We've got a run of small steel fabricators asking for the same thing: a CNC plate drilling machine. They drill base plates, flanges and splice plates on radial drills, marking out by hand, and they lose half a day per job. I want one standard machine, about 24 a year. It should cover a hole field of 2000 x 1600 mm with 300 mm of vertical travel, move between holes at 8 m/min, and drill up to 30 mm in structural steel. Small drills need 3000 rpm. Plates are up to 100 mm thick and 3 t. Holes should land within 0.2 mm across the plate.

These are dirty shops with grinding dust, wet swarf and plates swung in by overhead crane. Everything, operator's console and steps included, has to stand on 4.5 x 4.0 m of floor, stay under 2.4 m high at any position, and weigh no more than 6.5 t so the local riggers can place it. People will step up to the table to set plates, so allow 150 kg on any step. They want at least 150 litres of coolant, and they want to clear swarf from the front without unloading the table. They already own BT40 holders with 45 degree pull studs, tools up to 8 kg. On site there's 400 V three-phase on a 63 A socket, good for 20 kW, and air at 6 bar. The customer puts up the light curtain; our stop circuit has to take it and meet IEC 60204-1.

We can saw, laser-cut, weld, bend, turn, mill, grind and paint here. Outside we have the usual foundries, forges, moulders, heat treaters, a heavy machining shop and the motion and electrical suppliers.

## Design

## What a 30 mm hole asks for

At 0.2 mm/rev and a specific cutting force of about 2,500 N/mm², a 30 mm drill needs 2,500 x 0.2 x 30² / 8,000 = 56 N m. I take the thrust as 2,500 x 0.2 x 15 = 7.5 kN, with nothing taken off, to cover the chisel edge. A full plate, 2.0 x 1.6 x 0.1 m, weighs 2.5 t, so the 3 t rating covers it.

## Choosing what moves

| Choice | Taken | Rejected, and why |
|---|---|---|
| Long axis | Fixed table, moving gantry | A 2 m table with 2 m of travel sweeps 4 m, leaving 0.5 m for steps and covers. It also moves 3 t plus itself; the gantry with its head is about 1.2 t |
| Bed | Welded hollow section | Iron has about half the stiffness. Matching the roughly 2.8 t frame takes some 5 t, and the machine passes 6.5 t |
| Feed | Ball screws, 40 x 10 | Rack and pinion needs its backlash taken out to hold 0.2 mm |
| Screw lead | 10 mm | A 5 mm lead needs 1,600 rpm, above the long screw's whirling speed |
| Spindle drive | Belt, 1.5:1 | The 48 N m motor coupled directly falls short of 56 N m |

## A gantry that pushes back at the drill

The beam is a 400 x 250 x 16 section, with its legs 2,230 apart. Its second moment is about 4.3 x 10⁸ mm⁴, so 7.5 kN at mid-span lifts it 7,500 x 2,230³ / (48 x 210,000 x 4.3 x 10⁸) = 0.02 mm. The drill stands 490 ahead of the beam's centre. The twist adds about 0.03 mm at the drill. Legs, blocks and saddle add more, which a test must show. Two bulkheads keep the section square.

The blocks under each leg are 420 apart, and the drill is 265 ahead of the front one. With the saddle 800 off centre, one side takes 84% of the thrust. The front block there is pulled with 7.5 x 0.84 x 685 / 420 = 10 kN. Hence size 45 rails below; Y and Z have size 35 with four blocks each.

With the head raised, the lowest part of the saddle passes 180 above the table, so a 100 mm plate clears by 80. The clamp studs stand 151 above the table and clear by 29.

## Four feed drives, one set of pieces

Each axis has a 15 N m servo, a 2:1 toothed belt and a 10 mm lead. X has two drives run in step, because the table blocks a central one.

| Axis | Needed | Available |
|---|---|---|
| X | 1.8 kN to stop 1.23 t within 6 mm, and more for the turning screws and motors | 2 x 16 kN |
| Y | less, with about 0.33 t moving | 16 kN |
| Z | 7.5 kN drilling | 16 kN |
| Spindle | 56 N m | 70 N m rated |

Feed thrust is 15 x 2 x 2π / 0.010 x 0.85 = 16 kN. At 8 m/min the screw turns 800 rpm. The X screw is 2,200 long; with a root of about 34 it whirls near 1.5 x 10⁸ x 34 / 2,200² = 1,050 rpm. A thrust bearing pair holds the driven end and the far end floats. The 130 kg head needs only 1 N m at the Z motor, which its brake holds.

The X motors lie inside the side beams and the Y motor inside the beam, out of the swarf.

## Spindle and tool clamp

The belt brings 4,500 rpm down to 3,000. Three 7012 bearings stand at the nose and two 7010 above. Eighty-one disc springs pull the stud with 6.6 kN. Releasing takes 11.2 kN; the air-over-oil cylinder gives 15 kN. The cartridge comes out downward on four corner screws.

## Table, swarf and steps

Nine rows of T-slot bars lie on bearers of 140 x 80 section. Three tonnes spread over nine bearers bends each about 0.1 mm over its 1,650 span. Chips fall between the bars, straight down or over 38 degree slopes at the sides, into two trays that draw out through front doors. The 170 litre tank stays in the bed.

Each tread has two 40 x 40 x 5 angles. Steelwork counts people's weight 1.5 times. If 1,500 N stands on one angle alone, that makes 1.5 x 1,500 x 544 / 4 / 1,910 = 160 MPa, below the 235 of S235; shared, it is 80. Angles of 30 x 30 x 5 would reach 1.5 x 1,500 x 544 / 4 / 1,040 = 294 MPa.

## Pieces for 24 machines a year

| Pieces | Material | Process and what it asks |
|---|---|---|
| Bed and gantry sections, seats | S355 | Sawn, welded, stress-relieved; 5 mm of stock on the seats, finished in one set-up per frame |
| Hinge lugs, chip slopes, bulkheads | S235 | Laser-cut, some bent; welded in before the furnace |
| Covers, tank, console | S235, 1.9 to 6.35 mm | Laser, brake, powder coat; rivet bushes where thin sheet needs threads |
| Treads, ledges | Aluminium 5052 | Punched and embossed |
| Saddle, column, slide, spindle housing | Grey iron | Sand cast; 1.5 degree draft, 3 mm stock |
| T-slot bars, bearing and nut housings, drive plates | C45 | Sawn from bar, milled |
| Spindle shaft, drawbar | 42CrMo4 | Turned; the shaft's taper is hardened and ground |
| Sleeve, cap, spacer, drawbar nut | C45 | Turned; the sleeve's seats and nose and the spacer's faces ground |

Rails, screws, motors, belts, bellows, chains, pump and switchgear are bought.

## Getting power and fluids to the head

Lines cross the floor in one conduit to a box on the bed; those for the head then ride the X, Y and Z chains in fabric sleeves. Air, oil and coolant take the same chains. The motors are rated at 7.5 + 4 x 2.3 = 16.7 kW at their shafts; pump and 24 V supply bring it to about 17.4 kW. X and Y stand still while the spindle cuts, which leaves room for losses. An emergency stop brakes the drives at once, closes the Z brake and removes torque after 1 s. The light curtain goes to the same relay, but the gland plate has no cable entry for it yet and needs one.

## Building and servicing

Bed first, then tank, table and X drives; the gantry is lowered onto its blocks; then Y, Z and head, wiring and covers. Each ball screw is built with its housings on the bench. The dowels of bearing housings, column and head are fitted after alignment. With the saddle moved to the right, the left leg cover lifts off upward for the Y belt. The console's back is a door, and its mounting plate is wired on the bench.

## Check against the brief

| Target | Verdict |
|---|---|
| 2000 x 1600 x 300 mm | Travel met between limit switches; blanks over about 1.4 m wide can't be clamped yet, and through holes over the bars need packers |
| 8 m/min; 3000 rpm | Met: 8 m/min takes 1,600 of the servos' 2,000 rpm; 4,500 / 1.5 = 3,000 rpm |
| 30 mm drill | Met on torque, 56 of 70 N m, and thrust, 7.5 of 16 kN; to be tested in steel |
| 3 t, 100 mm plate | Met on load and clearance, and on clamping up to about 1.4 m wide: 100 mm takes the studs of 180 and heel bolts of 120 supplied; studs of 140 would reach only about 70 mm. Wider blanks, the full 1.6 m plate among them, can't be clamped yet |
| 0.2 mm hole position | To be tested, once the screws' lead error and warming are worked out: 2 m of screw grows 0.023 mm for each degree above the plate |
| 4.5 x 4.0 m floor | Met: 4.04 x 3.61 m |
| Under 2.4 m | Met: 2.06 m, at the Z chain's crown with the head up |
| 6.5 t | 5.5 t estimated; to be weighed |
| 150 kg on a step | Met by the angles: 160 MPa with 1.5 times the load over one, against 235; the tube under the door ledge reaches 1.5 x 1,500 x 1,091 / 4 / 5,900 = 104; standing on the aluminium sheet where it overhangs them is to be tested |
| 150 l coolant | Met: 170 l, in a tank of 200 to the brim |
| Swarf from the front | Met, with 2 m of free floor before the doors |
| BT40, 8 kg tools | Met: the gripper fits 45 degree studs and pulls 6.6 kN against 80 N of tool |
| 20 kW, 6 bar | Met: drilling takes 7.5 + 2.3 + 0.7 = 10.5 kW before losses, of about 17.4 rated; cylinder gives 15 kN at 6 bar against 11.2 |
| IEC 60204-1 | Category 1 stop provided; whole circuit to be tested, with the light curtain's entry still to be drawn |
| Dust, wet swarf, swung plates | Bellows, chip sleeves and console filters fitted, to be tested; a swung plate's knock on bars and walls has to be worked out |

Trade-offs I accept, save where a change is named:

- The Z brake holds through the belt. If the belt breaks, the head runs down to its buffer. A second, spring-applied brake must sit on the Z screw itself and close whenever the axis stands; its size and its room in the tower have to be worked out.
- Bars lie under 80 of every 212 mm. Through holes there need the plate packed up by more than the drill's point, 9 mm on a 30 mm drill. Those packers have to be drawn, and the studs' length and clearance worked out with them.
- Side straps hold plates up to about 1.4 m wide. Wider ones can be bolted through their own holes only where these lie over a slot, and a blank has none yet. So a short clamp has to be worked out for the 35 mm of bar left beside a 1.6 m plate.
- The straps sit level only on plates from 28 mm. Thinner ones need packers that make up the difference.
- Thrust and front spindle bearings are nipped by seats ground to the measured set, so a new set needs its seat matched again.

Four needs are still missed: the Z screw's own brake, a hold for wide blanks, the packers and the light curtain's cable entry. The model that follows has none of them, and I won't release it before all four are in.

design.py (build123d, millimetres) builds the pieces and their assembly, and ends with product, the parts list, where each made piece names the folder of its shop programs. Its other words: bodies: what moves as one, the first standing still; joins: how the copies of a body hold; joints: a tree, each at 0 in the pose drawn; stops: copies that meet at the end of a range; couples: gears, screws, belts and cables; cables: drawn only; order: each copy with the way it comes from, and how far; show: about six seconds of the product at work; slings: cloth or cord fast to two bodies; carries: the load of its use; yearly: how many are made in a year; spec: the ratings, loads, sizes and flows of such a product; drives: what moves each axis; tools: tool points with their payload; tolerances: datums, sizes and fits that matter, by piece. Part 1 of 7:

FILE: design.py
"""Moving-gantry CNC plate drill, 2000 x 1600 x 300 mm of travel, with its console."""

import math
from functools import cache
from typing import NamedTuple

from build123d import *


# ---------------------------------------------------------------- stock
SKIN = 1.9  # covers and panels
CASE = 2.66  # console
SHEET = 3.04  # trays, walls and covers that take threads
PLATE = 4.76  # brackets
THICK = 6.35  # stringers, cheeks and the console's floor
TUBE_CORNER = 1.5  # outside radius of a hollow section, in walls
DRAFT = 1.5  # degrees, on all castings
CAST_STOCK = 3  # on their machined faces
CAST_BLEND = 8  # radius in their inside corners
TOOLING = (6.6, 16, 5)  # holes that hold a casting on the mill: diameter, recess, its depth
SEAM = 3  # between panels
BUSH_HOLE, BUSH_D, BUSH_H = 8.4, 11, 4.4  # M5 rivet bushes carry the threads in thin sheet
DOWEL_D, DOWEL_L, LONG_DOWEL, DOWEL_FIT = 8, 30, 40, 0.02  # tight in one piece and free in the other
SEAT_STOCK = 5  # on the seats of a welded frame, for the bow of its tubes and the pull of its welds
GROMMET_T, GROMMET_LIP = 1.5, 4  # edge strip in the cable ways

STROKES = (-1450, 550), (-800, 800), (-22, 278)  # between the limit switches; X is centred on the bars and ends 120 before the rear wall
OVERRUN = 8  # from a switch to its buffer; an axis stops from its rapid in 6
X_RANGE, Y_RANGE, Z_RANGE = [(low - OVERRUN, high + OVERRUN) for low, high in STROKES]
RAPID = 133  # mm/s

# ---------------------------------------------------------------- bed
SIDE_X, SIDE_W, SIDE_H, SIDE_WALL = 1125, 300, 500, 16  # side beams
SIDE_FRONT, SIDE_REAR, SIDE_TOP = 135, 3000, 660
SIDE_IN, SIDE_OUT, SIDE_LOW = SIDE_X - SIDE_W / 2, SIDE_X + SIDE_W / 2, SIDE_TOP - SIDE_H
SLEEPER_W, SLEEPER_H, SLEEPER_YS = 200, 100, (260, 1150, 2050, 2880)
FRAME_WALL, FRAME_H, FRAME_TOP = 10, 150, 700  # table frame
LEDGER_W, CROSS_W, TABLE_REAR, BACK_CROSS_Y = 150, 120, 2300, 2840
TABLE_HALF = SIDE_IN - LEDGER_W
BEARER_H, BAR_SEAT_W, BAR_SEAT_T = 140, 50, 12  # each bearer carries a milled strip for its bars
FOOT_X, PAD_W, PAD_H, FOOT_THREAD, FOOT_D, FOOT_STUD = 1150, 120, 25, 20, 120, 85  # levelling feet
PAD_Z = SIDE_LOW - SLEEPER_H - PAD_H
CABLE_HOLE, SENSOR_HOLE = 25, 9
VENT_D, LEDGER_VENT_X = 7, 40  # under each tube that the welds shut, so that it breathes in the furnace
CROSSING_Y, CROSSING_Z, OUTLET_PITCH = 2750, 330, 32  # cable ways through the side beams

# T-slot bars: slot 20 to DIN 650, in three lengths a row
BAR_W, BAR_H, BAR_FIRST, BAR_PITCH, BAR_ROWS = 80, 50, 310, 212, 9
BAR_SPLIT, BAR_GAP, BAR_END = 445, 20, 835
MIDDLE_BAR, END_BAR = 2 * BAR_SPLIT - BAR_GAP, BAR_END - BAR_SPLIT - BAR_GAP / 2
SLOT_W, SLOT_WIDE, SLOT_FLOOR, SLOT_LIP = 20, 34, 17, 31  # heights from the underside
MIDDLE_BAR_HOLES, END_BAR_HOLES = (-350, 0, 350), (-125, 125)
BAR_YS = [BAR_FIRST + k * BAR_PITCH for k in range(BAR_ROWS)]
TABLE_TOP = FRAME_TOP + BAR_H

# the plate that is being drilled, and its strap clamps
WORK_W, WORK_L, WORK_T, WORK_Y, DRILL_D = 1070, 890, 31.75, 1055, 10.2
WORK_HOLES = [(-320, 210), (-240, 210), (-60, 210), (130, 210), (-230, -85), (-260, -245), (-220, -245), (-105, -245)]
STRAP_L, STRAP_W, STRAP_H, STRAP_NOSE, STRAP_SLOT, STRAP_SLOT_W = 180, 40, 25, 490, 85, 13.5
STRAP_BEVEL, STRAP_TAPER = (25, 8), (15, 8)  # of the nose, on top and on each side: length, depth
HEEL_L, HEEL_DROP, HEEL_RAMP, HEEL_R = 40, 20, 45, 30  # the block under its rear end
STUD_X, HEEL_X, STUD_D, STUD_L, HEEL_BOLT = 570, 650, 12, 180, 120  # long enough for a plate of 100
HEEL_PAD_D, HEEL_PAD_H, HEEL_SPIGOT_D, HEEL_SPIGOT_H = 28, 8, 19.5, 8
CLAMP_YS = (BAR_YS[2], BAR_YS[5])

# splash walls
WALL_X, WALL_FRONT, WALL_REAR, WALL_H, WALL_LIP, WALL_FOOT = 930, 210, 2285, 200, 22, 40
RIB_W, RIB_T, RIB_PITCH, SIDE_RIBS, REAR_RIB_XS = 18, 8, 412, 6, (-450, 0, 450)

# side panels, with slanted seams
PANEL_X, PANEL_LOW, PANEL_TOP, PANEL_LIP, PANEL_HEM = 1318 + SKIN, 85, 755, 50, 25
PANEL_SCREW_X, TRACK_T = SIDE_OUT + 8, 10  # the X bellows slide on the lips, outside their screws, and on a track beside the table
PANEL_FRONT, PANEL_SEAMS, PANEL_SLANT, PANEL_HEEL, PANEL_TIP = 200, (1130, 2260), 180, 3000, 3560
POST_W, POST_T, POST_LOW, POST_YS = 40, 20, 190, (400, 1050, 1450, 2150, 2600, 2850)
BOSS_L, BOSS_YS = PANEL_X - SKIN - SIDE_OUT, (480, 970, 1750)  # what the chain tray is screwed to

# front corner covers and the tails of the bed sides
CORNER_IN, CORNER_OUT, CORNER_LOW, CORNER_TOP, CORNER_R = 925, 1340, 25, 830, 126
WING_REAR, WING_TOP = 290, 745
END_PLATE_W, END_PLATE_H, END_FLANGE, END_FLANGE_H = 410, 798, 145, 560
END_PLATE_Z = CORNER_TOP - SKIN - END_PLATE_H / 2
TAIL_Y, TAIL_X, TAIL_W, TAIL_LOW, TAIL_TOP, TAIL_DEEP = 3490, 1135, 366, 600, 835, 100
CHEEK_FRONT, CHEEK_LOW, CHEEK_KNEE, TAIL_FLANGE = SIDE_REAR - 100, SIDE_LOW + SIDE_WALL, 545, 80
DECK_HALF, DECK_DROP = 963, 500  # rear deck

# doors, ledge and stair
DOOR_LEFT, DOOR_RIGHT, DOOR_W, DOOR_H, DOOR_DEEP, DOOR_Z = -253, 917, 583, 690, 20, 365
PULL_X, PULL_W, PULL_H, PULL_RIM = 435, 36, 82, 3
HINGE_ZS, HINGE_PIN, HINGE_PIN_L, HINGE_R, HINGE_GAP = (100, 620), 6, 16, 7, 60  # lift-off hinges
PIVOT = DOOR_DEEP / 2
DOOR_LUG_L, DOOR_LUG_W, DOOR_LUG_T, DOOR_LUG_X = 24, 18, 5, 4
DOOR_OPEN = 100
JAMB_XS, JAMB_W, JAMB_DEEP, JAMB_WALL, PLUG_H = (-258, 893), 60, 100, 5, 4
CATCH_W, CATCH_H, CATCH_Z, CATCH_XS = 46, 14, 675, (280, 384)
LEDGE_HALF, LEDGE_FRONT, LEDGE_REAR, LEDGE_LIP, TREAD_R = 922, 25, 250, 42, 4
STUD_PITCH, STUD_TOP, STUD_RISE = 40, (30, 5), 1.5  # the tread pattern is embossed instead of rolled
STAIR_X, STAIR_W, STAIR_TOP, STAIR_TOE = -606, 557, 694, -372
TREAD_Z, TREAD_RISE, TREAD_FRONT, TREAD_GOING, TREAD_DEEP, TOP_TREAD_DEEP, TREAD_NOSE = 205, 220, -368, 170, 215, 152, 45
TREAD_W, STAIR_REAR, HANGER_H = STAIR_W - 2 * THICK, SIDE_FRONT - SKIN, 44
STRINGER = [(STAIR_REAR, STAIR_TOP), (10, STAIR_TOP), (STAIR_TOE, 207), (STAIR_TOE, 0), (-280, 0), (-262, 60), (STAIR_REAR, 500)]
ANGLE_W, ANGLE_T, ANGLE_HOLE, ANGLE_YS = 40, 5, 19, (26, 111)  # two steel angles under each tread
LEDGE_TUBE, LEDGE_TUBE_WALL, LEDGE_TUBE_Y = 40, 4, 65  # under the overhang of the ledge
TREADS = [(TREAD_FRONT + k * TREAD_GOING, TREAD_Z + k * TREAD_RISE) for k in range(3)]

# chips and coolant
TANK_W, TANK_H, TANK_FRONT, TANK_L = 1070, 80, 200, 2450
CHIP_W, CHIP_L, CHIP_H, CHIP_Y, DRAIN_L, DRAIN_W, DRAIN_PITCH = 525, 2000, 45, 1215, 400, 3, 120  # two trays
CHIP_X, CHIP_GRIP = CHIP_W / 2 + 2, (110, 22, 24)  # hand hole: length, width, height
SLOPE_IN, SLOPE_OUT, SLOPE_ANGLE, SLOPE_FLANGE, SLOPE_L = 512, 840, 38, 60, 2000  # wet swarf slides from 35 degrees
PUMP_Y, PUMP_LID_W, PUMP_LID_L, PUMP_HOLE, PUMP_FLANGE, PUMP_PCD = 2500, 430, 280, 100, 160, 140
PUMP_LID_HOLES = (PUMP_LID_W / 2 - 20, PUMP_LID_L / 2 - 20)
RUNNER_W, RUNNER_H, RUNNER_YS = 20, 25, (PUMP_Y - PUMP_LID_HOLES[1], PUMP_Y + PUMP_LID_HOLES[1], 330, 920, 1510, 2100)  # under the pump and the trays
WEIR_Y, WEIR_SILL, WEIR_SLOT, WEIR_PITCH = 2290, 35, (2, 32), 14
COCK_X, COCK_Z, COCK_D, COCK_BORE = 300, 17, 26, 20  # drain, behind the doors
OILER_Y, AIR_UNIT_Y, SERVICE_Z = 480, 720, 335
TANK_TOP = SIDE_LOW + TANK_H


# ---------------------------------------------------------------- profile rails
class Guide(NamedTuple):
    """A profile rail to ISO 12090 and its blocks."""

    width: float
    height: float
    pitch: float
    screw: int
    sink: float
    stack: float  # from the rail's underside to the block's top
    gap: float
    block_w: float
    body_w: float
    block_l: float
    holes: tuple  # along, across
    thread: int


RAIL_45 = Guide(45, 38, 105, 12, 17, 60, 9.5, 120, 86, 171, (80, 100), 12)
RAIL_35 = Guide(34, 29, 80, 8, 12, 55, 7.5, 70, 70, 112, (50, 50), 8)
STACK, SHOULDER = 100, 5  # from a frame's face to what slides on it; the rail's datum edge
X_RAIL_X, X_RAIL_Y, X_RAIL_L, X_SEAT_W, X_BLOCK_YS = 1190, 1640, 2670, 60, (1880, 2300)
Y_RAIL_GAP, Y_RAIL_L, Y_SEAT_W, Y_BLOCK_X = 260, 2280, 50, 235
Z_RAIL_X, Z_RAIL_Z, Z_RAIL_L, Z_BLOCK_ZS = 100, 1348, 760, (1060, 1305)
DATUM_W = 10  # the ledge on saddle and slide that one row of blocks is pushed against

# ---------------------------------------------------------------- feed drive, the same on all four screws
# z runs from the fixed bearing's shoulder along the thread, y away from the frame's face
AXIS_H, X_SCREW_X = STACK / 2, 1065
SCREW_D, LEAD, JOURNAL_D, FAR_JOURNAL = 40, 10, 30, 22  # ball screw 40 x 10
NUT_D, NUT_L, NUT_FLANGE_D, NUT_FLANGE_T, NUT_FLAT, NUT_PCD = 63, 93, 93, 14, 70, 78  # DIN 69051 flange nut
NUT_ANGLES = (15, 45, 135, 165, 195, 225, 315, 345)
SEAT_W, SEAT_LOW, SEAT_HOLE_X, SEAT_HOLE_ZS, SEAT_DOWEL_X = 100, 40, 38, (36, 66), 18  # nut housing
BLOCK_W, BLOCK_TOP, BLOCK_HALF, BLOCK_LIP_D = 120, 43, 30, 52  # bearing housing
BLOCK_HOLE_X, BLOCK_HOLE_ZS, PLATE_HOLES = 46, (-17, 17), (30, 29)
BLOCK_PAD_T, NUT_SPACER_T = 10, 3  # under each bearing housing and on each nut housing
BLOCK_FOOT, SEAT_TOP = AXIS_H - BLOCK_PAD_T, AXIS_H - NUT_SPACER_T
THRUST, FAR_BEARING, FLOAT = (30, 62, 30), (30, 62, 16), 3  # 30TAC62 pair and 6206: bore, outside, width
BEARING_NIP = 0.02  # the mouth of a seat is ground to its measured bearings, so that the cover clamps their outer rings by so much
THREAD_RELIEF = (2.3, 3)  # DIN 76-B, at the end of a lock nut's thread: off its diameter, width
JOURNAL_L = THRUST[2] - 2  # it ends inside the pair
BUFFER_D, BUFFER_BORE, BUFFER_L, BUFFER_SPIGOT = 60, 42, 14, 12
END_ROOM = BLOCK_HALF + BUFFER_L
LOCK_NUT, CLIP_GROOVE, CLIP_T = (30, 45, 20), 28.6, 1.5  # M30 x 1.5 and DIN 471
DRIVE_T, DRIVE_W, DRIVE_LOW, TENSION = 16, 144, 250, 6  # drive plate and the length of its slots
DRIVE_RELIEF, DRIVE_RELIEF_YS = 2, (-72, -38)  # keeps the plate off the housing's pad and the beam's sawn end
SERVO_W, SERVO_L, BRAKE_L, SERVO_PILOT, SERVO_PCD, SERVO_PLUG = 130, 241, 57, 110, 145, 100  # 130 mm servo flange
SERVO_PLUG_L = 55  # a straight M23 plug, beyond its socket
FLANGE_T, ROTOR_D, MOTOR_NECK = 15, 70, 35  # the servos' flange; rotor and neck of all motors
SERVO_RELIEF = 10  # from each plain hole of the flange to the body, whose corners are notched from end to end
FLANGE_NUT, SERVO_WASHER = (13, 8, 17.9, 1.2), (8.4, 16, 1.6)  # DIN 6923 M8: across flats, height, flange, its edge; ISO 7089
SHAFT_D, SHAFT_SHOULDER, PULLEY_W, KEY = 24, 22, 38, (8, 7, 32)  # DIN 6885; the hollow spindle has no wall for a larger key
BELT_PITCH, BELT_W, BELT_LAND, BELT_BACK, BELT_TOOTH = 8, 30, 0.7, 1.5, (5.2, 2.4, 3.2)  # HTD 8M: root, tip, depth
FEED_TEETH, SPINDLE_TEETH = (48, 24, 80), (36, 24, 64)  # driven pulley, motor pulley, belt
END_WASHER, LOCK_WASHER = (8.4, 32, 3), (8.7, 13.5, 2.5)
SENSOR, SENSOR_X = (20, 8, 32), 30  # flat inductive switch
PULLEY_Z = -BLOCK_HALF - SHAFT_SHOULDER


def pitch_radius(teeth):
    return teeth * BELT_PITCH / (2 * math.pi)


def centres(teeth):
    """The distance between two pulleys on which a belt lies taut."""
    large, small, length = pitch_radius(teeth[0]), pitch_radius(teeth[1]), teeth[2] * BELT_PITCH
    straight = (length - math.pi * (large + small)) / 2
    return round((straight + math.sqrt(straight**2 - 2 * (large - small) ** 2)) / 2, 1)


FEED_C, SPINDLE_C = centres(FEED_TEETH), centres(SPINDLE_TEETH)

# ---------------------------------------------------------------- gantry
BEAM_HALF, BEAM_FACE, BEAM_DEEP, BEAM_Z, BEAM_H, BEAM_WALL = 1215, 1980, 250, 1160, 400, 16
BEAM_Y, BEAM_REAR, BEAM_TOP = BEAM_FACE + BEAM_DEEP / 2, BEAM_FACE + BEAM_DEEP, BEAM_Z + BEAM_H / 2
BULKHEAD_X, BULKHEAD_GAP, BULKHEAD_SNIPE = 940, 2, 20  # just past the Y servo, within a welder's reach from the ends
BULKHEAD_PORT, BULKHEAD_PORT_Z, BEAM_LANE = 120, 1060, 40  # their cable way; thin lines run so far beside the servo's cable
SHOE_IN, SHOE_OUT, SHOE_FRONT, SHOE_L, SHOE_T = 965, 1298, 1780, 620, 40  # the plate under each leg
SHOE_Z = SIDE_TOP + STACK
SHOE_TOP = SHOE_Z + SHOE_T
LEG_W, LEG_X, GUSSET, GUSSET_TOE, GUSSET_T, GUSSET_X = 200, 1115, 140, 20, 16, 1170
STAY_W, STAY_L, STAY_Y = 25, 117, 2190  # posts that carry the leg covers
COVER_X, COVER_W, COVER_WIDE, COVER_H, COVER_STEP = 1300, 217, 330, 690, 455  # y and z from the cover's front foot
COVER_PROFILE = [(SHOE_L, 0), (SHOE_L, 570), (530, COVER_H), (95, COVER_H), (0, 556), (0, 0)]
TOE_W, TOE_LOW, TOE_HIGH = 335, 51, 130
NOTCH, NOTCH_LOW = (243, 377), 562  # for the loop of the Y chain
PEEP_D, PEEP_HOLES = 9, [(172, 415), (397, 362)]  # two small holes in the left cover
MOUTH = [(32, 0), (32, 582), (69, 634), (SHOE_L, 634), (SHOE_L, 0)]  # for the saddle
WINDOW, WINDOW_TOP = (226, 394), 652  # for the cable duct
GUIDE_HALF, GUIDE_LOW, GUIDE_FRONT, GUIDE_LIP, GUIDE_TOP, GUIDE_TOP_FRONT = 1075, 955, 1825, 20, 1390, 1885  # bellows guides
GUIDE_SEAM, GUIDE_SCREW_Z, GUIDE_SCREW_PITCH = 1, 167, 460  # each guide is in two lengths, which meet behind the saddle
GUIDE_L = GUIDE_HALF - GUIDE_SEAM
DUCT_XS, DUCT_W, DUCT_H, DUCT_FLANGE = (-200, 1060), 122, 60, 19
LEG_BOX_W, LEG_BOX_YS, LEG_BOX_LOW, LEG_BOX_H, LEG_LID_LIP = 185, (1915, 2350), 1170, 90, 22
BRACE_W, BRACE_H, BRACE_FOOT, BRACE_IN = 110, 290, 25, 7  # the taper under the box
BRACE_FLANGE, BRACE_HOLE_Y, BRACE_HOLE_ZS = 35, 22, (-60, -260)
BRACE_YS = (LEG_BOX_YS[0] + BRACE_IN, LEG_BOX_YS[1] - BRACE_IN - BRACE_FLANGE)
LEG_PORT_Y, LEG_PORT_Z, LEG_PORT = 2290, 1222, (80, 50)
LEG_STRIP, LEG_STRIP_Y = (110, 50, 35), 2000  # terminals
MANIFOLD, MANIFOLD_AT, OIL_X, OIL_Y = (50, 60, 25), (1172, 1040), 1003, 2361  # metering valves; where their tubes pass the shoes
RISER_Y, RISER_W, RISER_DEEP, RISER_FOOT = 2100, 134, 80, 55

# bellows: width, height, depth of a pleat; and their pleats
X_BELLOWS, X_BELLOWS_X, X_PLEATS = (362, 57, 24), 1135, (54, 62)
Y_BELLOWS, Y_BELLOWS_FRONT, Y_BELLOWS_Z, Y_PLEATS = (464, 55, 32), 1845, 1192, 32
Z_BELLOWS, Z_PLEATS = (250, 45, 24), 11
CLOTH, BELLOWS_FRAME = 1.5, 2  # a pleat shuts to two cloths; each end is bonded to a steel frame
X_FRAME_HOLE_X, X_FRAME_HOLE_Z = 100, 774
FRAME_TAB, Y_FRAME_TABS, Z_FRAME_TABS = (24, 20), (-150, 150), (-25, 25)  # width and length; their places across the bellows
BELLOWS_SPACER = (9, 16, 16)  # sets the plates of the Y bellows out from the beam's ends
Y_BELLOWS_END = BEAM_HALF + BELLOWS_SPACER[2]

# cable chains, each in a closed chip sleeve: width, height; outer radius of the loop
WIDE_CHAIN, SLIM_CHAIN, CHAIN_R, Z_CHAIN_R = (120, 55), (75, 45), 145.5, 155
COLLAR_WALL, COLLAR_L, TONGUE_L = 5, 40, 35  # end brackets
X_CHAIN_X, X_CHAIN_LOOP, X_CHAIN_ENDS = 1412, 1150, (1740, 2035)  # fixed end, moving end
Y_CHAIN_Y, Y_CHAIN_LOOP, Y_CHAIN_ENDS = 2093, -688, (-260, -262)
Z_CHAIN_X, Z_CHAIN_Y, Z_CHAIN_LOOP, Z_CHAIN_ENDS = -242, 1855, 1760, (1660, 1420)
TRAY_OUT, TRAY_YS, TRAY_Z, TRAY_LIP, TRAY_BACK = 1505, (295, 1800), 400, 55, 85
LINK_WINDOW, LINK_PITCH, OPEN_LINKS = (40, 20), (56, 32), (225, 42)  # the sleeve leaves some links of the Z chain open, so far below its loop
BED_BOX, BED_BOX_Y, BED_BOX_UP, BED_BOX_LID = (170, 230, 150), 1940, 100, 4  # below and above the tray's floor
BED_BOX_EARS, BED_BOX_PORT, BED_BOX_STRIP = (80, 128), (130, 30, 12), (65, 52)  # y and z of its screws; opening to the X chain; y and z of its terminals
CONDUIT_D, CONDUIT_BORE, CONDUIT_FLANGE, CONDUIT_HOLES, CONDUIT_R = 70, 62, (116, 80, 5), 48, 120
X_CHAIN_LOW = TRAY_Z + SHEET + COLLAR_WALL
RISER_LOW = X_CHAIN_LOW + 2 * CHAIN_R + COLLAR_WALL

# ---------------------------------------------------------------- saddle and Z axis
SADDLE_W, SADDLE_LOW, SADDLE_TOP, SADDLE_T = 600, 965, 1430, 30
SADDLE_BACK = BEAM_FACE - STACK
SADDLE_FACE = SADDLE_BACK - SADDLE_T
SADDLE_POCKETS, POCKET_DEEP, POCKET_R = [(-145, 0, 90, 370), (145, 0, 90, 370)], 12, 20  # x, z, width, height
WIPER_XS, WIPER_FRONT, WIPER_LOW, WIPER_TOP = (135, 295), 1816, 930, 1000
COLUMN_HALF, COLUMN_FLOOR, COLUMN_TOP, COLUMN_RIB_IN, COLUMN_STRIP = 125, 25, 1729, 76, 68
COLUMN_FACE = SADDLE_FACE - COLUMN_FLOOR
COLUMN_HOLE_X, COLUMN_HOLE_ZS, COLUMN_PORT, OIL_PORT = 56, (1010, 1110, 1300, 1400), (55, 1560), (60, 1350)
Z_SHOULDER, COLUMN_DOWEL_ZS = 1701, (1350, 1060)
SLIDE_W, SLIDE_LOW, SLIDE_TOP, SLIDE_T = 280, 935, 1370, 30
SLIDE_POCKETS = [(0, 0, 90, 220)]
SADDLE_TOOLING, SLIDE_TOOLING = [(x, y) for x in (-85, 85) for y in (-210, 40, 170)], [(x, y) for x in (-195, 30, 195) for y in (-60, 60)]
COLUMN_TOOLING, WELL_DRAINS = [(x, y) for x in (-290, 10, 230) for y in (-25, 25)], [(x, y) for x in (-30, 30) for y in (-105, -160)]
SLIDE_BACK = COLUMN_FACE - STACK
SLIDE_FACE = SLIDE_BACK - SLIDE_T
TOWER_HALF, TOWER_FRONT, TOWER_CHIN, TOWER_TOP, TOWER_NECK, TOWER_LOW = COLUMN_HALF + SHEET, SLIDE_FACE, 1725, 2000, 1776, 1435
TOWER_BACK = [(2030, TOWER_LOW), (2030, 1670), (2085, 1720), (2085, 1840), (2025, TOWER_TOP - SHEET)]
TOWER_FLANGE, TOWER_PORT = 28, (1955, 1625, 60)  # the Z servo's plug stands out through the port
BRACKET_LEFT, BRACKET_FRONT, BRACKET_LOW, BRACKET_TOP, BRACKET_SILL, BRACKET_FLANGE = -293, 1915, 1514, 1647, 1590, 35
TIE_D, TIE_XS, TIE_Z = 6.6, (-278, -245), 1615  # two holes for a cable tie
BRACKET_REAR = Z_CHAIN_Y + Z_CHAIN_R + COLLAR_WALL + SHEET
SHELF_X, SHELF_L, SHELF_DEEP, SHELF_UP = -253, 50, 140, 45
SHELF_Z = BEAM_TOP + 2 * CHAIN_R - WIDE_CHAIN[1]
ARM = [(-100, 1235), (-100, 1368), (-197, 1368), (-197, 1445), (-288, 1445), (-288, 1235)]  # the plate that takes the Z chain

# ---------------------------------------------------------------- head; heights in the spindle are from its nose
SPINDLE_Y, NOSE_Z, HOUSING_TOP = 1615, 922, 1150
HOUSING_HALF, HOUSING_FRONT, HOUSING_H, HOUSING_R = 92, 245, 75, 12
HOUSING_REAR = SLIDE_FACE - SPINDLE_Y
BOSS_W, BOSS_H, BELT_WELL_W, BELT_WELL_H = 128, 130, 116, 65
EAR_CUTTER, EAR_FLAT = 19.05, 103  # the cutter that faces the ears, and where it stops
EAR_HALF, EAR_T, EAR_HOLE_X, EAR_HOLE_ZS, EAR_DOWEL = 135, 25, 116, (1058, 1125), (110, 1103)
LID_T, LID_R, LID_HOLE, LID_SCREW_X, LID_SCREW_YS, BRIDGE_SCREW_YS = 15, 8, 74, 76, (-230, -30), (20, 60)
LID_FRONT, LID_REAR, LID_EARS, BELT_SLACK, BELT_TAKE_UP = -238, -48, (64, -14), 10, 3  # the motor plate slides so far in and out
TENSION_BAR, TENSION_FACE, DRAW_SCREW_X, TENSION_HOLES = (150, 10, 55), -242, 55, (25, -25)
SIGHT_D, SIGHT_PLUG_L, SIGHT_AT = 20, 12, (-SPINDLE_C / 2, -29)  # for a tension gauge, at the middle of the belt's span
GAUGE_D, TAPER_L, TAPER = 44.45, 65.4, 7 / 24  # size 40 taper to ISO 7388
NOSE_D, NOSE_L, THREAD_TOP, SPINDLE_NECK = 76, 25, 233, 42
FRONT_BEARING, REAR_BEARING, REAR_Z = (60, 95, 18), (50, 80, 16), 134  # 7012 and 7010
FRONT_END, REAR_END = NOSE_L + 3 * FRONT_BEARING[2], REAR_Z + 2 * REAR_BEARING[2]
REAR_STEP = REAR_END - 1.5  # the rear seat ends inside its upper ring, on which the pulley's hub bears
HUB_D, HUB_L, PULLEY_SEAT_D, SPINDLE_NUT = 62, 14, 48, (45, 65, 12)
SPINDLE_NUT_Z = REAR_END + HUB_L + PULLEY_W
GRIP_BORE, GRIP_END, BAR_BORE, SPRING_BORE = 25, 119, 17, 32
# 27 nests of three discs A 31.5, 160.7 free: 6.6 kN at 0.40 of their cone height, 11.2 kN at 0.72 when released, and 0.75 at the nut's stop
SPRING_Z, SPRING_L, SPRING_NESTS = 128, 153, 27
RELEASE_STROKE, KNOCK_OUT, STOP_SPARE, PISTON_GAP = 6, 0.5, 0.5, 5  # the drawbar of an empty spindle rises 1.5
RELIEF_D, RELIEF_ZS = 32.5, (78, 87.5)  # the claws of the gripper swing out into this
STUD_NECK_Z, STUD_TOP_Z = 91, 100  # MAS 403 P40T-1 pull stud, 45 degrees
JAWS, JAW_ARC, JAW_LOW, JAW_LAND, JAW_WAIST, JAW_HOOK, GARTER = 4, 60, 86, 90, 20, 6, (22.9, 1.5)
DRAWBAR_D, KNOB_D, KNOB_L, NECK_D, NECK_L = 16, 15, 6, 10, 6.5
DRAW_SOCKET, DRAW_PILOT = (6, 6), (6.2, 9)  # hexagon socket in the drawbar and its pilot hole: across, depth
DRAW_NUT, DRAW_COLLAR, DRAW_COLLAR_D = (31, 28, 27), (16, 20), 46  # diameter, length, across its flats; where its collar begins and ends
DRAWBAR_Z, DRAWBAR_TOP = STUD_TOP_Z + RELEASE_STROKE - KNOCK_OUT, SPRING_Z + SPRING_L + DRAW_NUT[1] + 2
SPINDLE_TOP = SPRING_Z + SPRING_L + DRAW_COLLAR[0] - RELEASE_STROKE - STOP_SPARE
DRIVE_KEY, DRIVE_KEY_R = (14, 15.9, 16), 30  # DIN 2079
SLEEVE_W, SLEEVE_D = 110, 150  # the square nose block: across its flats and its corners
SLEEVE_Z, SLEEVE_TOP, SPIGOT_D, SLEEVE_GRIP, SLEEVE_PCD = 19, 170, 100, 65, 120
BOSS_Z = HOUSING_TOP - BOSS_H - NOSE_Z
CAP_Z, CAP_PCD, CAP_ANGLES, LABYRINTH = 5, 108, (30, 60, 120, 150, 210, 240, 300, 330), 0.5
SPACER_DS, SPACER_STEP = (72, 64), 8
HOLDER_L, HOLDER_CONE, TOOL_L, SET_SCREW, SET_SCREW_Z = 66, (46, 60), 154, (8, 16), -50
MOTOR_W, MOTOR_BODY, MOTOR_CORNER, MOTOR_H, COWL_Z, MOTOR_FLANGE = 170, 156, 22, 480, 243, 18
MOTOR_PILOT, MOTOR_HOLES, MOTOR_SHAFT_D = 110, 62, 28
MOTOR_RELIEF, MOTOR_RELIEF_H = 17, 16  # room for a nut and its spanner over each plain hole of the flange
MOTOR_Y, LID_TOP = SPINDLE_Y - SPINDLE_C, HOUSING_TOP + LID_T
RELEASE_W, RELEASE_H, RELEASE_FOOT, RELEASE_HOLES = 90, 235, 124, (53, 30)
LANTERN_D, LANTERN_BORE, LANTERN_H = 68, 52, 92  # between the cylinder and its foot
BAR_SWITCH, BAR_SWITCH_NUT, BAR_SWITCH_GAP, BAR_SWITCH_ANGLE = (8, 30), (13, 4), 1, 20  # they see the nut's collar when clamped and when released
LANTERN_WALL = [(d - DRAW_COLLAR_D) / 2 - BAR_SWITCH_GAP for d in (LANTERN_BORE, LANTERN_D)]
VALVE_XS, VALVE_LOW, VALVE_TOP, VALVE_DEEP, VALVE_BEVEL = (142, 280), 1075, 1365, 200, (32, 38, 72)
NOZZLE, NOZZLE_AT, RELEASE_BUTTON_Y = (30, 24, 25), (-105, 970), -120
VALVE_TAB, VALVE_TAB_ZS, VALVE_FLANGE, VALVE_NOTCH = 98, (1200, 1300), 30, (30, 1205, 1275)

# ---------------------------------------------------------------- console; x and y from its middle front
CONSOLE_X, CONSOLE_Y, CONSOLE_W, CONSOLE_DEEP, CONSOLE_LOW, CONSOLE_TOP = 1985, -280, 490, 835, 100, 1503
CONSOLE_H, CONSOLE_IN = CONSOLE_TOP - CONSOLE_LOW, CONSOLE_W - 2 * CASE
CONSOLE_RIM, GLAND_TOP, PLATE_PORT_Z = 30, 300, 1205
SILL_H, INLET_FILTER = 36, (300, 200, 20)
HOOD = [(278, CONSOLE_TOP), (235, 1550), (-5, 1550), (-52, 1520), (-112, 1022), (0, 900)]
HOOD_LAP, HOOD_SCREW_ZS = 25, (950, 1200, 1450)
HOOD_LEAN = math.degrees(math.atan2(HOOD[3][0] - HOOD[4][0], HOOD[3][1] - HOOD[4][1]))
HOOD_UNDERCUT = math.degrees(math.atan2(HOOD[4][1] - HOOD[5][1], HOOD[5][0] - HOOD[4][0]))
SCREEN, SCREEN_UP, SCREEN_RIM = (400, 245, 45), 268, 10  # up the hood's face
BUTTON_UP, BUTTON_XS, BUTTON_HOLE = 55, (-15, 80, 130, 175), 22.3  # IEC 60947-5-1 holes
TRAY_W, TRAY_DOWN, TRAY_REACH, TRAY_END = 440, 82, 72, 25  # orange shelf: so far down the hood's underside; its floor; its raised ends
TRAY_EDGE, TRAY_EDGE_ANGLE = 55, 50  # its front lip leans out
TRAY_FLANGE, TRAY_FLANGE_W, TRAY_HOLE, TRAY_HOLE_XS = 32, 370, 20, (-170, 0, 170)
CASTOR_D, CASTOR_W, CASTOR_PLATE, CASTOR_HOLES, CASTOR_TRAIL, CASTOR_IN = 75, 25, (77, 67, 2.5), (61.5, 51.5), 30, 48
DOORWAY_W, DOORWAY_PLAY = CONSOLE_W - 2 * CONSOLE_RIM, 2
PANEL_Y, PANEL_W, PANEL_ZS = 580, DOORWAY_W - 2 * DOORWAY_PLAY, (160, 1450)  # mounting plate
PLATE_RAIL_W, PLATE_SCREW_X, PLATE_SCREW_ZS = 50, 203, (280, 940, 1430)
BARREL_D, BARREL_L, BARREL_PIN, BARREL_LIFT, BARREL_X, BARREL_ZS = 14, 80, 8, 29, 232, (400, 1462)  # weld-on hinges of its back
BACK_HINGE_EDGE = BARREL_X - math.sqrt(CASE * (BARREL_D - CASE))  # where the back meets their barrels
LATCH_AT, LATCH_D, LATCH_FLATS, LATCH_L, LATCH_HEAD, LATCH_SHAFT = (180, 830), 22, 20, 18, (28, 4.5), 14  # quarter-turn latch
LATCH_CAM, LATCH_CRANK, LATCH_TURN, BACK_OPEN = (45, 18, 3), (18, 28), 90, 130
COOLER, COOLER_Z, COOLER_PORT, INLET_Z, INLETS = (460, 500, 24), 1140, (300, 300), 420, (8, 240, 8, 20)
CONDUIT_X, CONDUIT_Z, ISOLATOR_AT, HOOD_PORT = -60, 220, (700, 1330), (120, 50, 1080)
MAINS_X, MAINS_HOLE, MAINS_DEEP, MAINS_FLANGE, MAINS_HOLES = 110, 72, 30, (110, 110, 6), 45  # IEC 60309 inlet, 63 A
BOARD, BOARD_HOLES, BOARD_AT, STANDOFF_H = (150, 100, 1.6), (140, 90), (115, 1320), 10
BOARD_PORTS = {"24V IN": (-61, -43), "LOADS": (-42, -43), "SWITCHES": (0, -43), "INTERLOCKS": (-44, 43), "FROM CNC": (-14, 43), "TO CNC": (58, 43)}  # first terminals
# switchgear: width, height, depth, and where it sits on the mounting plate
GEAR = {
    "CNC unit": ((190, 160, 80), [(-110, 1320)]),
    "Servo drive": ((85, 190, 180), [(x, 1060) for x in (-150, -50, 50, 150)]),
    "Spindle drive": ((160, 300, 200), [(-115, 740)]),
    "Line filter": ((70, 250, 90), [(40, 740)]),
    "Power supply": ((70, 130, 120), [(150, 740)]),
    "Breaker": ((54, 90, 75), [(185, 460)]),
    "Control breaker": ((36, 90, 75), [(135, 460)]),
    "Motor breaker": ((45, 90, 75), [(85, 460)]),
    "Contactor": ((55, 85, 95), [(x, 460) for x in (25, -40, -105)]),
    "Safety relay": ((45, 100, 115), [(-170, 460)]),
    "Control terminals": ((120, 60, 50), [(150, 885)]),
    "Servo breaker": ((54, 90, 75), [(x, 330) for x in (-40, 20, 80, 140)]),
    "Spindle breaker": ((54, 90, 75), [(-115, 330)]),
    "Terminal block": ((340, 60, 50), [(0, 215)]),
}
GEAR_EAR, GEAR_BASE = 16, 3
ISOLATOR, EARTH_STUD_L, SCREEN_FLANGE, SCREEN_STUD = (55, 80, 75), 16, 4, (4, 10)

# ---------------------------------------------------------------- cables and hoses
# diameter; place in the conduit, in degrees; across the wide chains; in the leg cover's port; across the slim chain
LINES = {
    "spindle": (16, 270, -30, (-8, 10), 6),
    "Z servo": (14, 225, -11, (8, -10), None),
    "Y servo": (14, 315, 7, (26, -10), None),
    "left X servo": (14, 180, None, None, None),
    "right X servo": (14, 135, None, None, None),
    "signal": (10, None, 23, (12, 12), -9),
    "encoder": (8, 0, 36, (26, 12), -20),
    "pump": (8, 90, None, None, None),
    "bed signal": (8, 45, None, None, None),
    "coolant": (12, None, -47, (-28, -10), 23),
    "air": (8, None, 48, (-26, 12), -30),
    "Z switches": (4, None, 7, (-10, -14), None),
    "gantry earth": (5, 22.5, -56, (-16, -4), None),
    "bed earth": (5, 67.5, None, None, None),
    "oil": (6, None, 55, (-33, 2), None),
    "Y oil": (4, None, 0, None, None),
    "Z oil": (4, None, 13, None, 32.5),
}
X_CHAIN_LINES = ("spindle", "Z servo", "Y servo", "signal", "encoder", "coolant", "air", "gantry earth", "oil")

# ---------------------------------------------------------------- screws: pitch, clearance hole, counterbore, cap head, button head, key
THREADS = {
    3: (0.5, 3.4, 6.5, 5.5, None, 2.5),
    4: (0.7, 4.5, 8.5, 7, (7.6, 2.2), 3),
    5: (0.8, 5.5, 9.5, 8.5, (9.5, 2.75), 4),
    6: (1, 6.6, 11, 10, (10.5, 3.3), 5),
    8: (1.25, 9, 15, 13, (14, 4.4), 6),
    10: (1.5, 11, 17.5, 16, None, 8),
    12: (1.75, 13.5, 19.5, 18, None, 10),
}
CAP, BUTTON = "ISO4762", "ISO7380"


# ================================================================ where each copy stands
UP, DOWN, RIGHT, LEFT, REAR, FRONT = (0, 0, 1), (0, 0, -1), (1, 0, 0), (-1, 0, 0), (0, 1, 0), (0, -1, 0)
HANDS = (-1, 1)


def frame(origin, x, z):
    return Location(Plane(origin, x_dir=x, z_dir=z))


def row(length, pitch, end=15):
    """Evenly spaced places along a length, about its middle."""
    count = int((length - 2 * end) // pitch) + 1
    return [(k - (count - 1) / 2) * pitch for k in range(count)]


def corners(a, b):
    return [(u * a, v * b) for u in HANDS for v in HANDS]


def circle(d, angles):
    return [(d / 2 * math.cos(math.radians(a)), d / 2 * math.sin(math.radians(a))) for a in angles]


def thread_length(travel):
    return travel[1] - travel[0] + NUT_L + 2 * END_ROOM + FLOAT


# the four feed drives: left X, right X, Y, Z; the Y drive lies under the left leg cover, which carries no cable and lifts off
DRIVES = [
    *[frame((s * X_SCREW_X, SIDE_REAR - BLOCK_HALF, SIDE_TOP + AXIS_H), RIGHT, FRONT) for s in HANDS],
    frame((BLOCK_HALF - BEAM_HALF, BEAM_FACE - AXIS_H, BEAM_Z), UP, RIGHT),
    frame((0, COLUMN_FACE - AXIS_H, Z_SHOULDER), RIGHT, DOWN),
]
TRAVELS = [X_RANGE, X_RANGE, Y_RANGE, Z_RANGE]
SENSES = (1, 1, -1, 1)  # 1: the nut runs toward its drive as the axis counts up
FAR_ENDS = [at * Pos(0, 0, thread_length(t)) for at, t in zip(DRIVES, TRAVELS)]
NUTS = [at * Pos(0, 0, END_ROOM + t[1]) for at, t in zip(DRIVES, TRAVELS)]
SERVOS = [at * Pos(0, -FEED_C, -BLOCK_HALF) for at in DRIVES]
HOUSINGS = [end for near, far in zip(DRIVES, FAR_ENDS) for end in (near, far * Pos(0, 0, -FLOAT) * Rot(0, 180, 0))]
HOUSING_SEATS = [at * frame((0, -AXIS_H, 0), RIGHT, REAR) for at in HOUSINGS]
SHAFT_ENDS = [end for at in DRIVES for end in (at * Pos(0, 0, PULLEY_Z), at * Pos(0, -FEED_C, PULLEY_Z))]
NOSE, MOTOR = Pos(0, SPINDLE_Y, NOSE_Z), Pos(0, MOTOR_Y, LID_TOP)
MOTOR_END = Pos(0, MOTOR_Y, NOSE_Z + SPINDLE_NUT_Z)
HOUSING_FACE = Pos(0, SPINDLE_Y, HOUSING_TOP)
COLLAR_Z = NOSE_Z + SPRING_Z + SPRING_L + sum(DRAW_COLLAR) / 2

X_RAILS = [frame((s * X_RAIL_X, X_RAIL_Y, SHOE_Z - RAIL_45.stack), REAR, UP) for s in HANDS]
Y_RAILS = [frame((0, SADDLE_BACK + RAIL_35.stack, BEAM_Z + s * Y_RAIL_GAP / 2), RIGHT, FRONT) for s in HANDS]
Z_RAILS = [frame((s * Z_RAIL_X, SLIDE_BACK + RAIL_35.stack, Z_RAIL_Z), UP, FRONT) for s in HANDS]
CLAMPS = [Pos(0, y, TABLE_TOP) * Rot(0, 0, turn) for y in CLAMP_YS for turn in (180, 0)]
DOORS = [Pos(DOOR_LEFT, 0, DOOR_Z), Pos(DOOR_RIGHT, 0, DOOR_Z) * Rot(0, 180, 0)]
PIVOT_XS = (DOOR_LEFT + PIVOT, DOOR_RIGHT - PIVOT)
CONSOLE = Pos(CONSOLE_X, CONSOLE_Y, 0)
HOOD_FACE = CONSOLE * Pos(0, *HOOD[4]) * Rot(90 - HOOD_LEAN, 0, 0)
SHELF_SEAT = CONSOLE * Pos(0, *HOOD[4]) * Rot(180 - HOOD_UNDERCUT, 0, 0) * Pos(0, -TRAY_DOWN, 0)
GEAR_FACE = CONSOLE * frame((0, PANEL_Y, 0), LEFT, REAR)
CONSOLE_BACK = CONSOLE * frame((0, CONSOLE_DEEP + CASE, 0), LEFT, REAR)
BACK_HINGES = [CONSOLE * Pos(BARREL_X, CONSOLE_DEEP + BARREL_D / 2, z) for z in BARREL_ZS]
LATCH = CONSOLE_BACK * Pos(*LATCH_AT, 0)
RELEASE_BUTTON = frame((sum(VALVE_XS) / 2, SLIDE_FACE + RELEASE_BUTTON_Y, VALVE_LOW), RIGHT, DOWN)
ISOLATOR_FACE = CONSOLE * frame((CONSOLE_W / 2, *ISOLATOR_AT), REAR, RIGHT)
SCREEN_HOLES = corners(SCREEN[0] / 2 + SCREEN_RIM, SCREEN[1] / 2 - 20)
LEFT_COVER, RIGHT_COVER = [Pos(s * COVER_X, SHOE_FRONT, SHOE_TOP) for s in HANDS]
CONDUIT_PATH = [
    (PANEL_X + BED_BOX[0], BED_BOX_Y, TRAY_Z - BED_BOX[2] / 2),
    (1720, BED_BOX_Y, TRAY_Z - BED_BOX[2] / 2),
    (1720, 1760, CONDUIT_D / 2),
    (CONSOLE_X - CONDUIT_X, 980, CONDUIT_D / 2),
    (CONSOLE_X - CONDUIT_X, 760, CONDUIT_Z),
    (CONSOLE_X - CONDUIT_X, CONSOLE_Y + CONSOLE_DEEP + CASE, CONDUIT_Z),
]

AT = {
    # bed
    "Left side beam": [Pos(-SIDE_X, SIDE_FRONT, SIDE_TOP - SIDE_H / 2)],
    "Right side beam": [Pos(SIDE_X, SIDE_FRONT, SIDE_TOP - SIDE_H / 2)],

    "Sleeper": [Pos(0, y, SIDE_LOW - SLEEPER_H / 2) for y in SLEEPER_YS],
    "Foot pad": [Pos(s * FOOT_X, y, PAD_Z) for y in SLEEPER_YS for s in HANDS],
    "Levelling foot": [Pos(s * FOOT_X, y, 0) for y in SLEEPER_YS for s in HANDS],
    "Front cross member": [Pos(0, SIDE_FRONT + CROSS_W / 2, FRAME_TOP - FRAME_H / 2)],
    "Table cross member": [Pos(0, TABLE_REAR - CROSS_W / 2, FRAME_TOP - FRAME_H / 2)],
    "Back cross member": [Pos(0, BACK_CROSS_Y, FRAME_TOP - FRAME_H / 2)],
    "Ledger": [Pos(s * (SIDE_IN - LEDGER_W / 2), (SIDE_FRONT + TABLE_REAR) / 2, FRAME_TOP - FRAME_H / 2) for s in HANDS],
    "Bearer": [Pos(0, y, FRAME_TOP - BAR_SEAT_T - BEARER_H / 2) for y in BAR_YS],
    "Bar seat": [Pos(0, y, FRAME_TOP - BAR_SEAT_T) for y in BAR_YS],
    "Bellows track": [Pos(s * (SIDE_IN - TRACK_T / 2), SIDE_FRONT, FRAME_TOP) for s in HANDS],
    "X rail seat": [at * Pos(0, 0, RAIL_45.stack - STACK) for at in X_RAILS],
    "Panel post": [Pos(s * (SIDE_OUT + POST_W / 2), y, POST_LOW) * Rot(0, 0, 90 + 90 * s) for s in HANDS for y in POST_YS],
    "Tray boss": [*[Pos(SIDE_OUT, y, TRAY_Z + TRAY_BACK - 15) for y in BOSS_YS], *[Pos(SIDE_OUT, BED_BOX_Y + s * BED_BOX_EARS[0], TRAY_Z + BED_BOX_EARS[1]) for s in HANDS]],
    "End plate": [Pos(s * (CORNER_OUT - SKIN), SIDE_FRONT, END_PLATE_Z) * Rot(0, 90 - 90 * s, 0) for s in HANDS],
    "Tail cheek": [Pos(s * x, CHEEK_FRONT, CHEEK_LOW) for s in HANDS for x in (SIDE_IN - THICK / 2, SIDE_OUT + THICK / 2)],
    "Tail belly": [Pos(s * SIDE_X, SIDE_REAR, CHEEK_LOW) for s in HANDS],
    "Tail plate": [Pos(s * TAIL_X, TAIL_Y, (TAIL_LOW + TAIL_TOP) / 2) for s in HANDS],
    "Door jamb": [Pos(x, SIDE_FRONT - JAMB_DEEP / 2, CORNER_LOW) for x in JAMB_XS],
    "Ledge bearer": [Pos(sum(JAMB_XS) / 2, LEDGE_TUBE_Y, FRAME_TOP - LEDGE_TUBE / 2)],
    "Jamb plug": [Pos(x, SIDE_FRONT - JAMB_DEEP / 2, FRAME_TOP - PLUG_H) for x in JAMB_XS],
    "Hinge lug": [Pos(x, PIVOT, z - THICK) for x in PIVOT_XS for z in HINGE_ZS],
    "Hinge pin": [Pos(x, PIVOT, z - THICK) for x in PIVOT_XS for z in HINGE_ZS],
    "Chip slope": [Pos(s * SLOPE_OUT, CHIP_Y, FRAME_TOP - FRAME_H) * Rot(0, 0, 90 - 90 * s) for s in HANDS],
    "Coolant tank": [Pos(0, TANK_FRONT, SIDE_LOW)],
    "Tank front": [Pos(0, TANK_FRONT - SHEET, SIDE_LOW)],
    "Tank end": [Pos(0, TANK_FRONT + TANK_L, SIDE_LOW)],
    "Tank weir": [Pos(0, WEIR_Y, SIDE_LOW + SHEET)],
    "Tray runner": [Pos(0, y, TANK_TOP - RUNNER_H) for y in RUNNER_YS],
    "Drain cock": [frame((COCK_X, TANK_FRONT - SHEET, SIDE_LOW + COCK_Z), RIGHT, FRONT)],
    "Chip tray": [Pos(s * CHIP_X, CHIP_Y, TANK_TOP) for s in HANDS],
    "Pump lid": [Pos(0, PUMP_Y, TANK_TOP)],
    "Coolant pump": [Pos(0, PUMP_Y, TANK_TOP + PLATE)],
    "Lubricator": [frame((SIDE_IN, OILER_Y, SERVICE_Z), FRONT, LEFT)],
    "Air unit": [frame((SIDE_IN, AIR_UNIT_Y, SERVICE_Z), FRONT, LEFT)],
    # table
    "Middle bar": [Pos(0, y, FRAME_TOP) for y in BAR_YS],
    "End bar": [Pos(s * (BAR_END - END_BAR / 2), y, FRAME_TOP) for y in BAR_YS for s in HANDS],
    "Side wall": [Pos(s * WALL_X, (WALL_FRONT + WALL_REAR) / 2, FRAME_TOP) * Rot(0, 0, 90 - 90 * s) for s in HANDS],
    "Rear wall": [Pos(0, WALL_REAR, FRAME_TOP) * Rot(0, 0, 90)],
    "Wall rib": [
        *[Pos(s * (WALL_X - SHEET - RIB_W / 2), WALL_FRONT + RIB_T / 2 + k * RIB_PITCH, FRAME_TOP + 2 * SHEET) for s in HANDS for k in range(SIDE_RIBS)],
        *[Pos(x, WALL_REAR - SHEET - RIB_W / 2, FRAME_TOP + 2 * SHEET) * Rot(0, 0, 90) for x in REAR_RIB_XS],
    ],
    "Work plate": [Pos(0, WORK_Y, TABLE_TOP)],
    "Clamp strap": [at * Pos(STRAP_NOSE, 0, WORK_T) for at in CLAMPS],
    "T-nut": [at * Pos(STUD_X, 0, SLOT_LIP - BAR_H) for at in CLAMPS],
    "Clamp stud": [at * Pos(STUD_X, 0, SLOT_FLOOR + 4 + STUD_L - BAR_H) for at in CLAMPS],
    "Clamp washer": [at * Pos(STUD_X, 0, WORK_T + STRAP_H) for at in CLAMPS],
    "Clamp nut": [at * Pos(STUD_X, 0, WORK_T + STRAP_H + 2.5) for at in CLAMPS],
    "Heel pad": [at * Pos(HEEL_X, 0, 0) for at in CLAMPS],
    "Heel bolt": [at * Pos(HEEL_X, 0, HEEL_PAD_H + HEEL_BOLT) for at in CLAMPS],
    # skin of the bed
    **{f"{side} {which} panel": [Pos(s * PANEL_X, y, PANEL_LOW)] for side, s in zip(("Left", "Right"), HANDS) for which, y in zip(("front", "middle", "rear"), (PANEL_FRONT, *PANEL_SEAMS))},
    "Left corner cover": [Pos(-CORNER_IN, 0, CORNER_LOW)],
    "Right corner cover": [Pos(CORNER_IN, 0, CORNER_LOW)],
    "Corner lid": [Pos(s * CORNER_IN, 0, CORNER_TOP - SKIN / 2) * Rot(0, 90 - 90 * s, 0) for s in HANDS],
    "Tail cap": [frame((s * TAIL_X, TAIL_Y + TAIL_DEEP, (TAIL_LOW + TAIL_TOP) / 2), RIGHT, FRONT) for s in HANDS],
    "Rear deck": [Pos(0, BACK_CROSS_Y + CROSS_W / 2, FRAME_TOP)],
    "Front panel": [Pos(-LEDGE_HALF, SIDE_FRONT, CORNER_LOW)],
    "Door ledge": [Pos(DOOR_LEFT, LEDGE_FRONT, FRAME_TOP)],
    "Stair ledge": [Pos(-LEDGE_HALF, SIDE_FRONT, FRAME_TOP)],
    "Door": DOORS,
    "Door lug": [Pos(x, PIVOT, z + DOOR_LUG_T / 2) * Rot(0, turn, 0) for x, turn in zip(PIVOT_XS, (0, 180)) for z in HINGE_ZS],
    "Door pull": [at * Pos(PULL_X, 0, 0) for at in DOORS],
    "Door catch": [Pos(x, LEDGE_FRONT, CATCH_Z) for x in CATCH_XS],
    "Stringer": [Pos(STAIR_X + s * (STAIR_W - THICK) / 2, 0, 0) for s in HANDS],
    "Stair hanger": [Pos(STAIR_X, STAIR_REAR, STAIR_TOP - HANGER_H / 2)],
    "Tread bearer": [frame((STAIR_X, y + behind, z - SHEET), REAR, DOWN) for y, z in TREADS for behind in ANGLE_YS],
    "Tread": [Pos(STAIR_X, y, z - SHEET) for y, z in TREADS[:2]],
    "Top tread": [Pos(STAIR_X, y, z - SHEET) for y, z in TREADS[2:]],
    # guides
    "X rail": X_RAILS,
    "Y rail": Y_RAILS,
    "Z rail": Z_RAILS,
    "X block": [at * Pos(y - X_RAIL_Y, 0, 0) for at in X_RAILS for y in X_BLOCK_YS],
    "Y block": [at * Pos(s * Y_BLOCK_X, 0, 0) for at in Y_RAILS for s in HANDS],
    "Z block": [at * Pos(z - Z_RAIL_Z, 0, 0) for at in Z_RAILS for z in Z_BLOCK_ZS],
    # feed drives
    "X ball screw": DRIVES[:2],
    "Y ball screw": DRIVES[2:3],
    "Z ball screw": DRIVES[3:],
    "X ball nut": NUTS[:2],
    "Y ball nut": NUTS[2:3],
    "Z ball nut": NUTS[3:],
    "Nut housing": [at * Pos(0, 0, NUT_FLANGE_T) for at in NUTS],
    "Bearing housing": HOUSINGS,
    "Housing pad": HOUSING_SEATS[:6],
    "Housing spacer": HOUSING_SEATS[6:],
    "Nut spacer": [at * frame((0, SEAT_TOP, (NUT_L + NUT_FLANGE_T) / 2), RIGHT, REAR) for at in NUTS],
    "Buffer": [at * Pos(0, 0, BLOCK_HALF) for at in HOUSINGS],
    "Thrust bearing inner": [at * Pos(0, 0, -THRUST[2]) for at in DRIVES],
    "Thrust bearing outer": [at * Pos(0, 0, -THRUST[2]) for at in DRIVES],
    "Far bearing inner": FAR_ENDS,
    "Far bearing outer": FAR_ENDS,
    "Circlip": [at * Pos(0, 0, FAR_BEARING[2]) for at in FAR_ENDS],
    "Screw lock nut": [at * Pos(0, 0, -THRUST[2] - LOCK_NUT[2]) for at in DRIVES],
    "Drive plate": [at * Pos(0, 0, -BLOCK_HALF - DRIVE_T) for at in DRIVES],
    "Servo case": [*SERVOS[:2], SERVOS[2] * Rot(0, 0, -90)],  # the Y servo's socket looks down, with 89 of room for its angled plug
    "Servo shaft": SERVOS[:3],
    "Braked servo case": [SERVOS[3] * Rot(0, 0, -90)],
    "Braked servo shaft": SERVOS[3:],
    "Screw pulley": SHAFT_ENDS[::2],
    "Servo pulley": SHAFT_ENDS[1::2],
    "Feed belt": [at * Pos(0, 0, -PULLEY_W / 2) for at in SHAFT_ENDS[::2]],
    "Key": [*[at * Pos(0, SHAFT_D / 2, -PULLEY_W / 2) for at in SHAFT_ENDS], MOTOR_END * Pos(0, MOTOR_SHAFT_D / 2, -PULLEY_W / 2), NOSE * Pos(0, PULLEY_SEAT_D / 2, SPINDLE_NUT_Z - PULLEY_W / 2 - 2)],
    "End washer": [at * Pos(0, 0, -PULLEY_W - END_WASHER[2]) for at in (*SHAFT_ENDS, MOTOR_END)],
    "Lock washer": [at * Pos(0, 0, -PULLEY_W - END_WASHER[2] - LOCK_WASHER[2]) for at in (*SHAFT_ENDS, MOTOR_END)],
    "Limit switch": [end for near, far in zip(DRIVES[1:], FAR_ENDS[1:]) for end in (near * Pos(SENSOR_X, -AXIS_H, END_ROOM + NUT_FLANGE_T + OVERRUN), far * Pos(SENSOR_X, -AXIS_H, -FLOAT - END_ROOM - OVERRUN))],
    # gantry
    "Gantry beam": [Pos(0, BEAM_Y, BEAM_Z)],
    "Beam bulkhead": [Pos(s * BULKHEAD_X, BEAM_Y, BEAM_Z) for s in HANDS],
    "Y rail seat": [at * Pos(0, 0, RAIL_35.stack - STACK) for at in Y_RAILS],
    "Gantry leg": [Pos(s * LEG_X, BEAM_Y, SHOE_TOP) for s in HANDS],
    "Left shoe": [Pos(-X_RAIL_X, SHOE_FRONT, SHOE_Z)],
    "Right shoe": [Pos(X_RAIL_X, SHOE_FRONT, SHOE_Z)],
    "Gusset": [Pos(s * GUSSET_X, BEAM_Y + v * LEG_W / 2, SHOE_TOP) * Rot(0, 0, 90 - 90 * v) for s in HANDS for v in HANDS],
    "Cover stay": [Pos(s * (COVER_X - SHEET), y, z) * Rot(0, 0, 90 - 90 * s) for s in HANDS for y, z in (*[(y, SHOE_TOP + STAY_W / 2) for y in X_BLOCK_YS], (STAY_Y, BEAM_TOP + STAY_W / 2))],
    "Bellows plate": [Pos(s * (Y_BELLOWS_END + SHEET / 2), Y_BELLOWS_FRONT, BEAM_Z) for s in HANDS],
    "Bellows spacer": [frame((s * BEAM_HALF, BEAM_FACE - 22, BEAM_Z + v * Y_RAIL_GAP / 2), UP, (s, 0, 0)) for s in HANDS for v in HANDS],
    "Lower bellows guide": [Pos(s * GUIDE_HALF / 2, BEAM_FACE, GUIDE_LOW) for s in HANDS],
    "Upper bellows guide": [Pos(s * GUIDE_HALF / 2, BEAM_FACE, GUIDE_TOP) for s in HANDS],
    "Cable duct": [Pos(DUCT_XS[0], Y_CHAIN_Y, BEAM_TOP)],
    **{f"Left {piece}": [LEFT_COVER] for piece in ("front wrap", "rear wrap", "cover side", "cover inside", "cover return")},
    **{f"Right {piece}": [RIGHT_COVER] for piece in ("wrap", "cover side", "cover inside", "cover return")},
    "Oil manifold": [frame((MANIFOLD_AT[0], BEAM_REAR, MANIFOLD_AT[1]), LEFT, REAR)],
    "Leg grommet": [frame((COVER_X + SHEET, LEG_PORT_Y, LEG_PORT_Z), REAR, RIGHT)],
    "Leg box": [Pos(COVER_X + LEG_BOX_W / 2, sum(LEG_BOX_YS) / 2, LEG_BOX_LOW)],
    "Leg box brace": [Pos(COVER_X, y, LEG_BOX_LOW) for y in BRACE_YS],
    "Leg box lid": [Pos(COVER_X, sum(LEG_BOX_YS) / 2, LEG_BOX_LOW + LEG_BOX_H + SKIN)],
    "Leg terminals": [Pos(COVER_X + LEG_BOX_W / 2, LEG_STRIP_Y, LEG_BOX_LOW + SHEET)],
    "Cable riser": [Pos(X_CHAIN_X, RISER_Y, RISER_LOW)],
    # bellows and chains
    "Way cover bellows X front": [frame((s * X_BELLOWS_X, SHOE_FRONT - BELLOWS_FRAME, PANEL_TOP), RIGHT, FRONT) for s in HANDS],
    "Way cover bellows X rear": [frame((s * X_BELLOWS_X, TAIL_Y - BELLOWS_FRAME, PANEL_TOP), RIGHT, FRONT) for s in HANDS],
    "Way cover bellows Y": [frame((s * Y_BELLOWS_END, Y_BELLOWS_FRONT + Y_BELLOWS[1], Y_BELLOWS_Z), (0, 0, -s), (-s, 0, 0)) for s in HANDS],
    "Way cover bellows Z": [frame((0, TOWER_FRONT + Z_BELLOWS[1], TOWER_CHIN - BELLOWS_FRAME), RIGHT, DOWN)],
    "X bellows frame": [frame((s * X_BELLOWS_X, y, SHOE_Z), (-v, 0, 0), (0, v, 0)) for y, v in ((SIDE_FRONT, 1), (SHOE_FRONT, -1), (SHOE_FRONT + SHOE_L, 1), (TAIL_Y, -1)) for s in HANDS],
    "Y bellows frame": [frame((s * SADDLE_W / 2, Y_BELLOWS_FRONT + Y_BELLOWS[1], Y_BELLOWS_Z), (0, 0, s), (s, 0, 0)) for s in HANDS],
    "Z bellows frame": [frame((0, TOWER_FRONT + Z_BELLOWS[1], z), (-v, 0, 0), (0, 0, v)) for z, v in ((TOWER_CHIN, -1), (SLIDE_TOP, 1))],
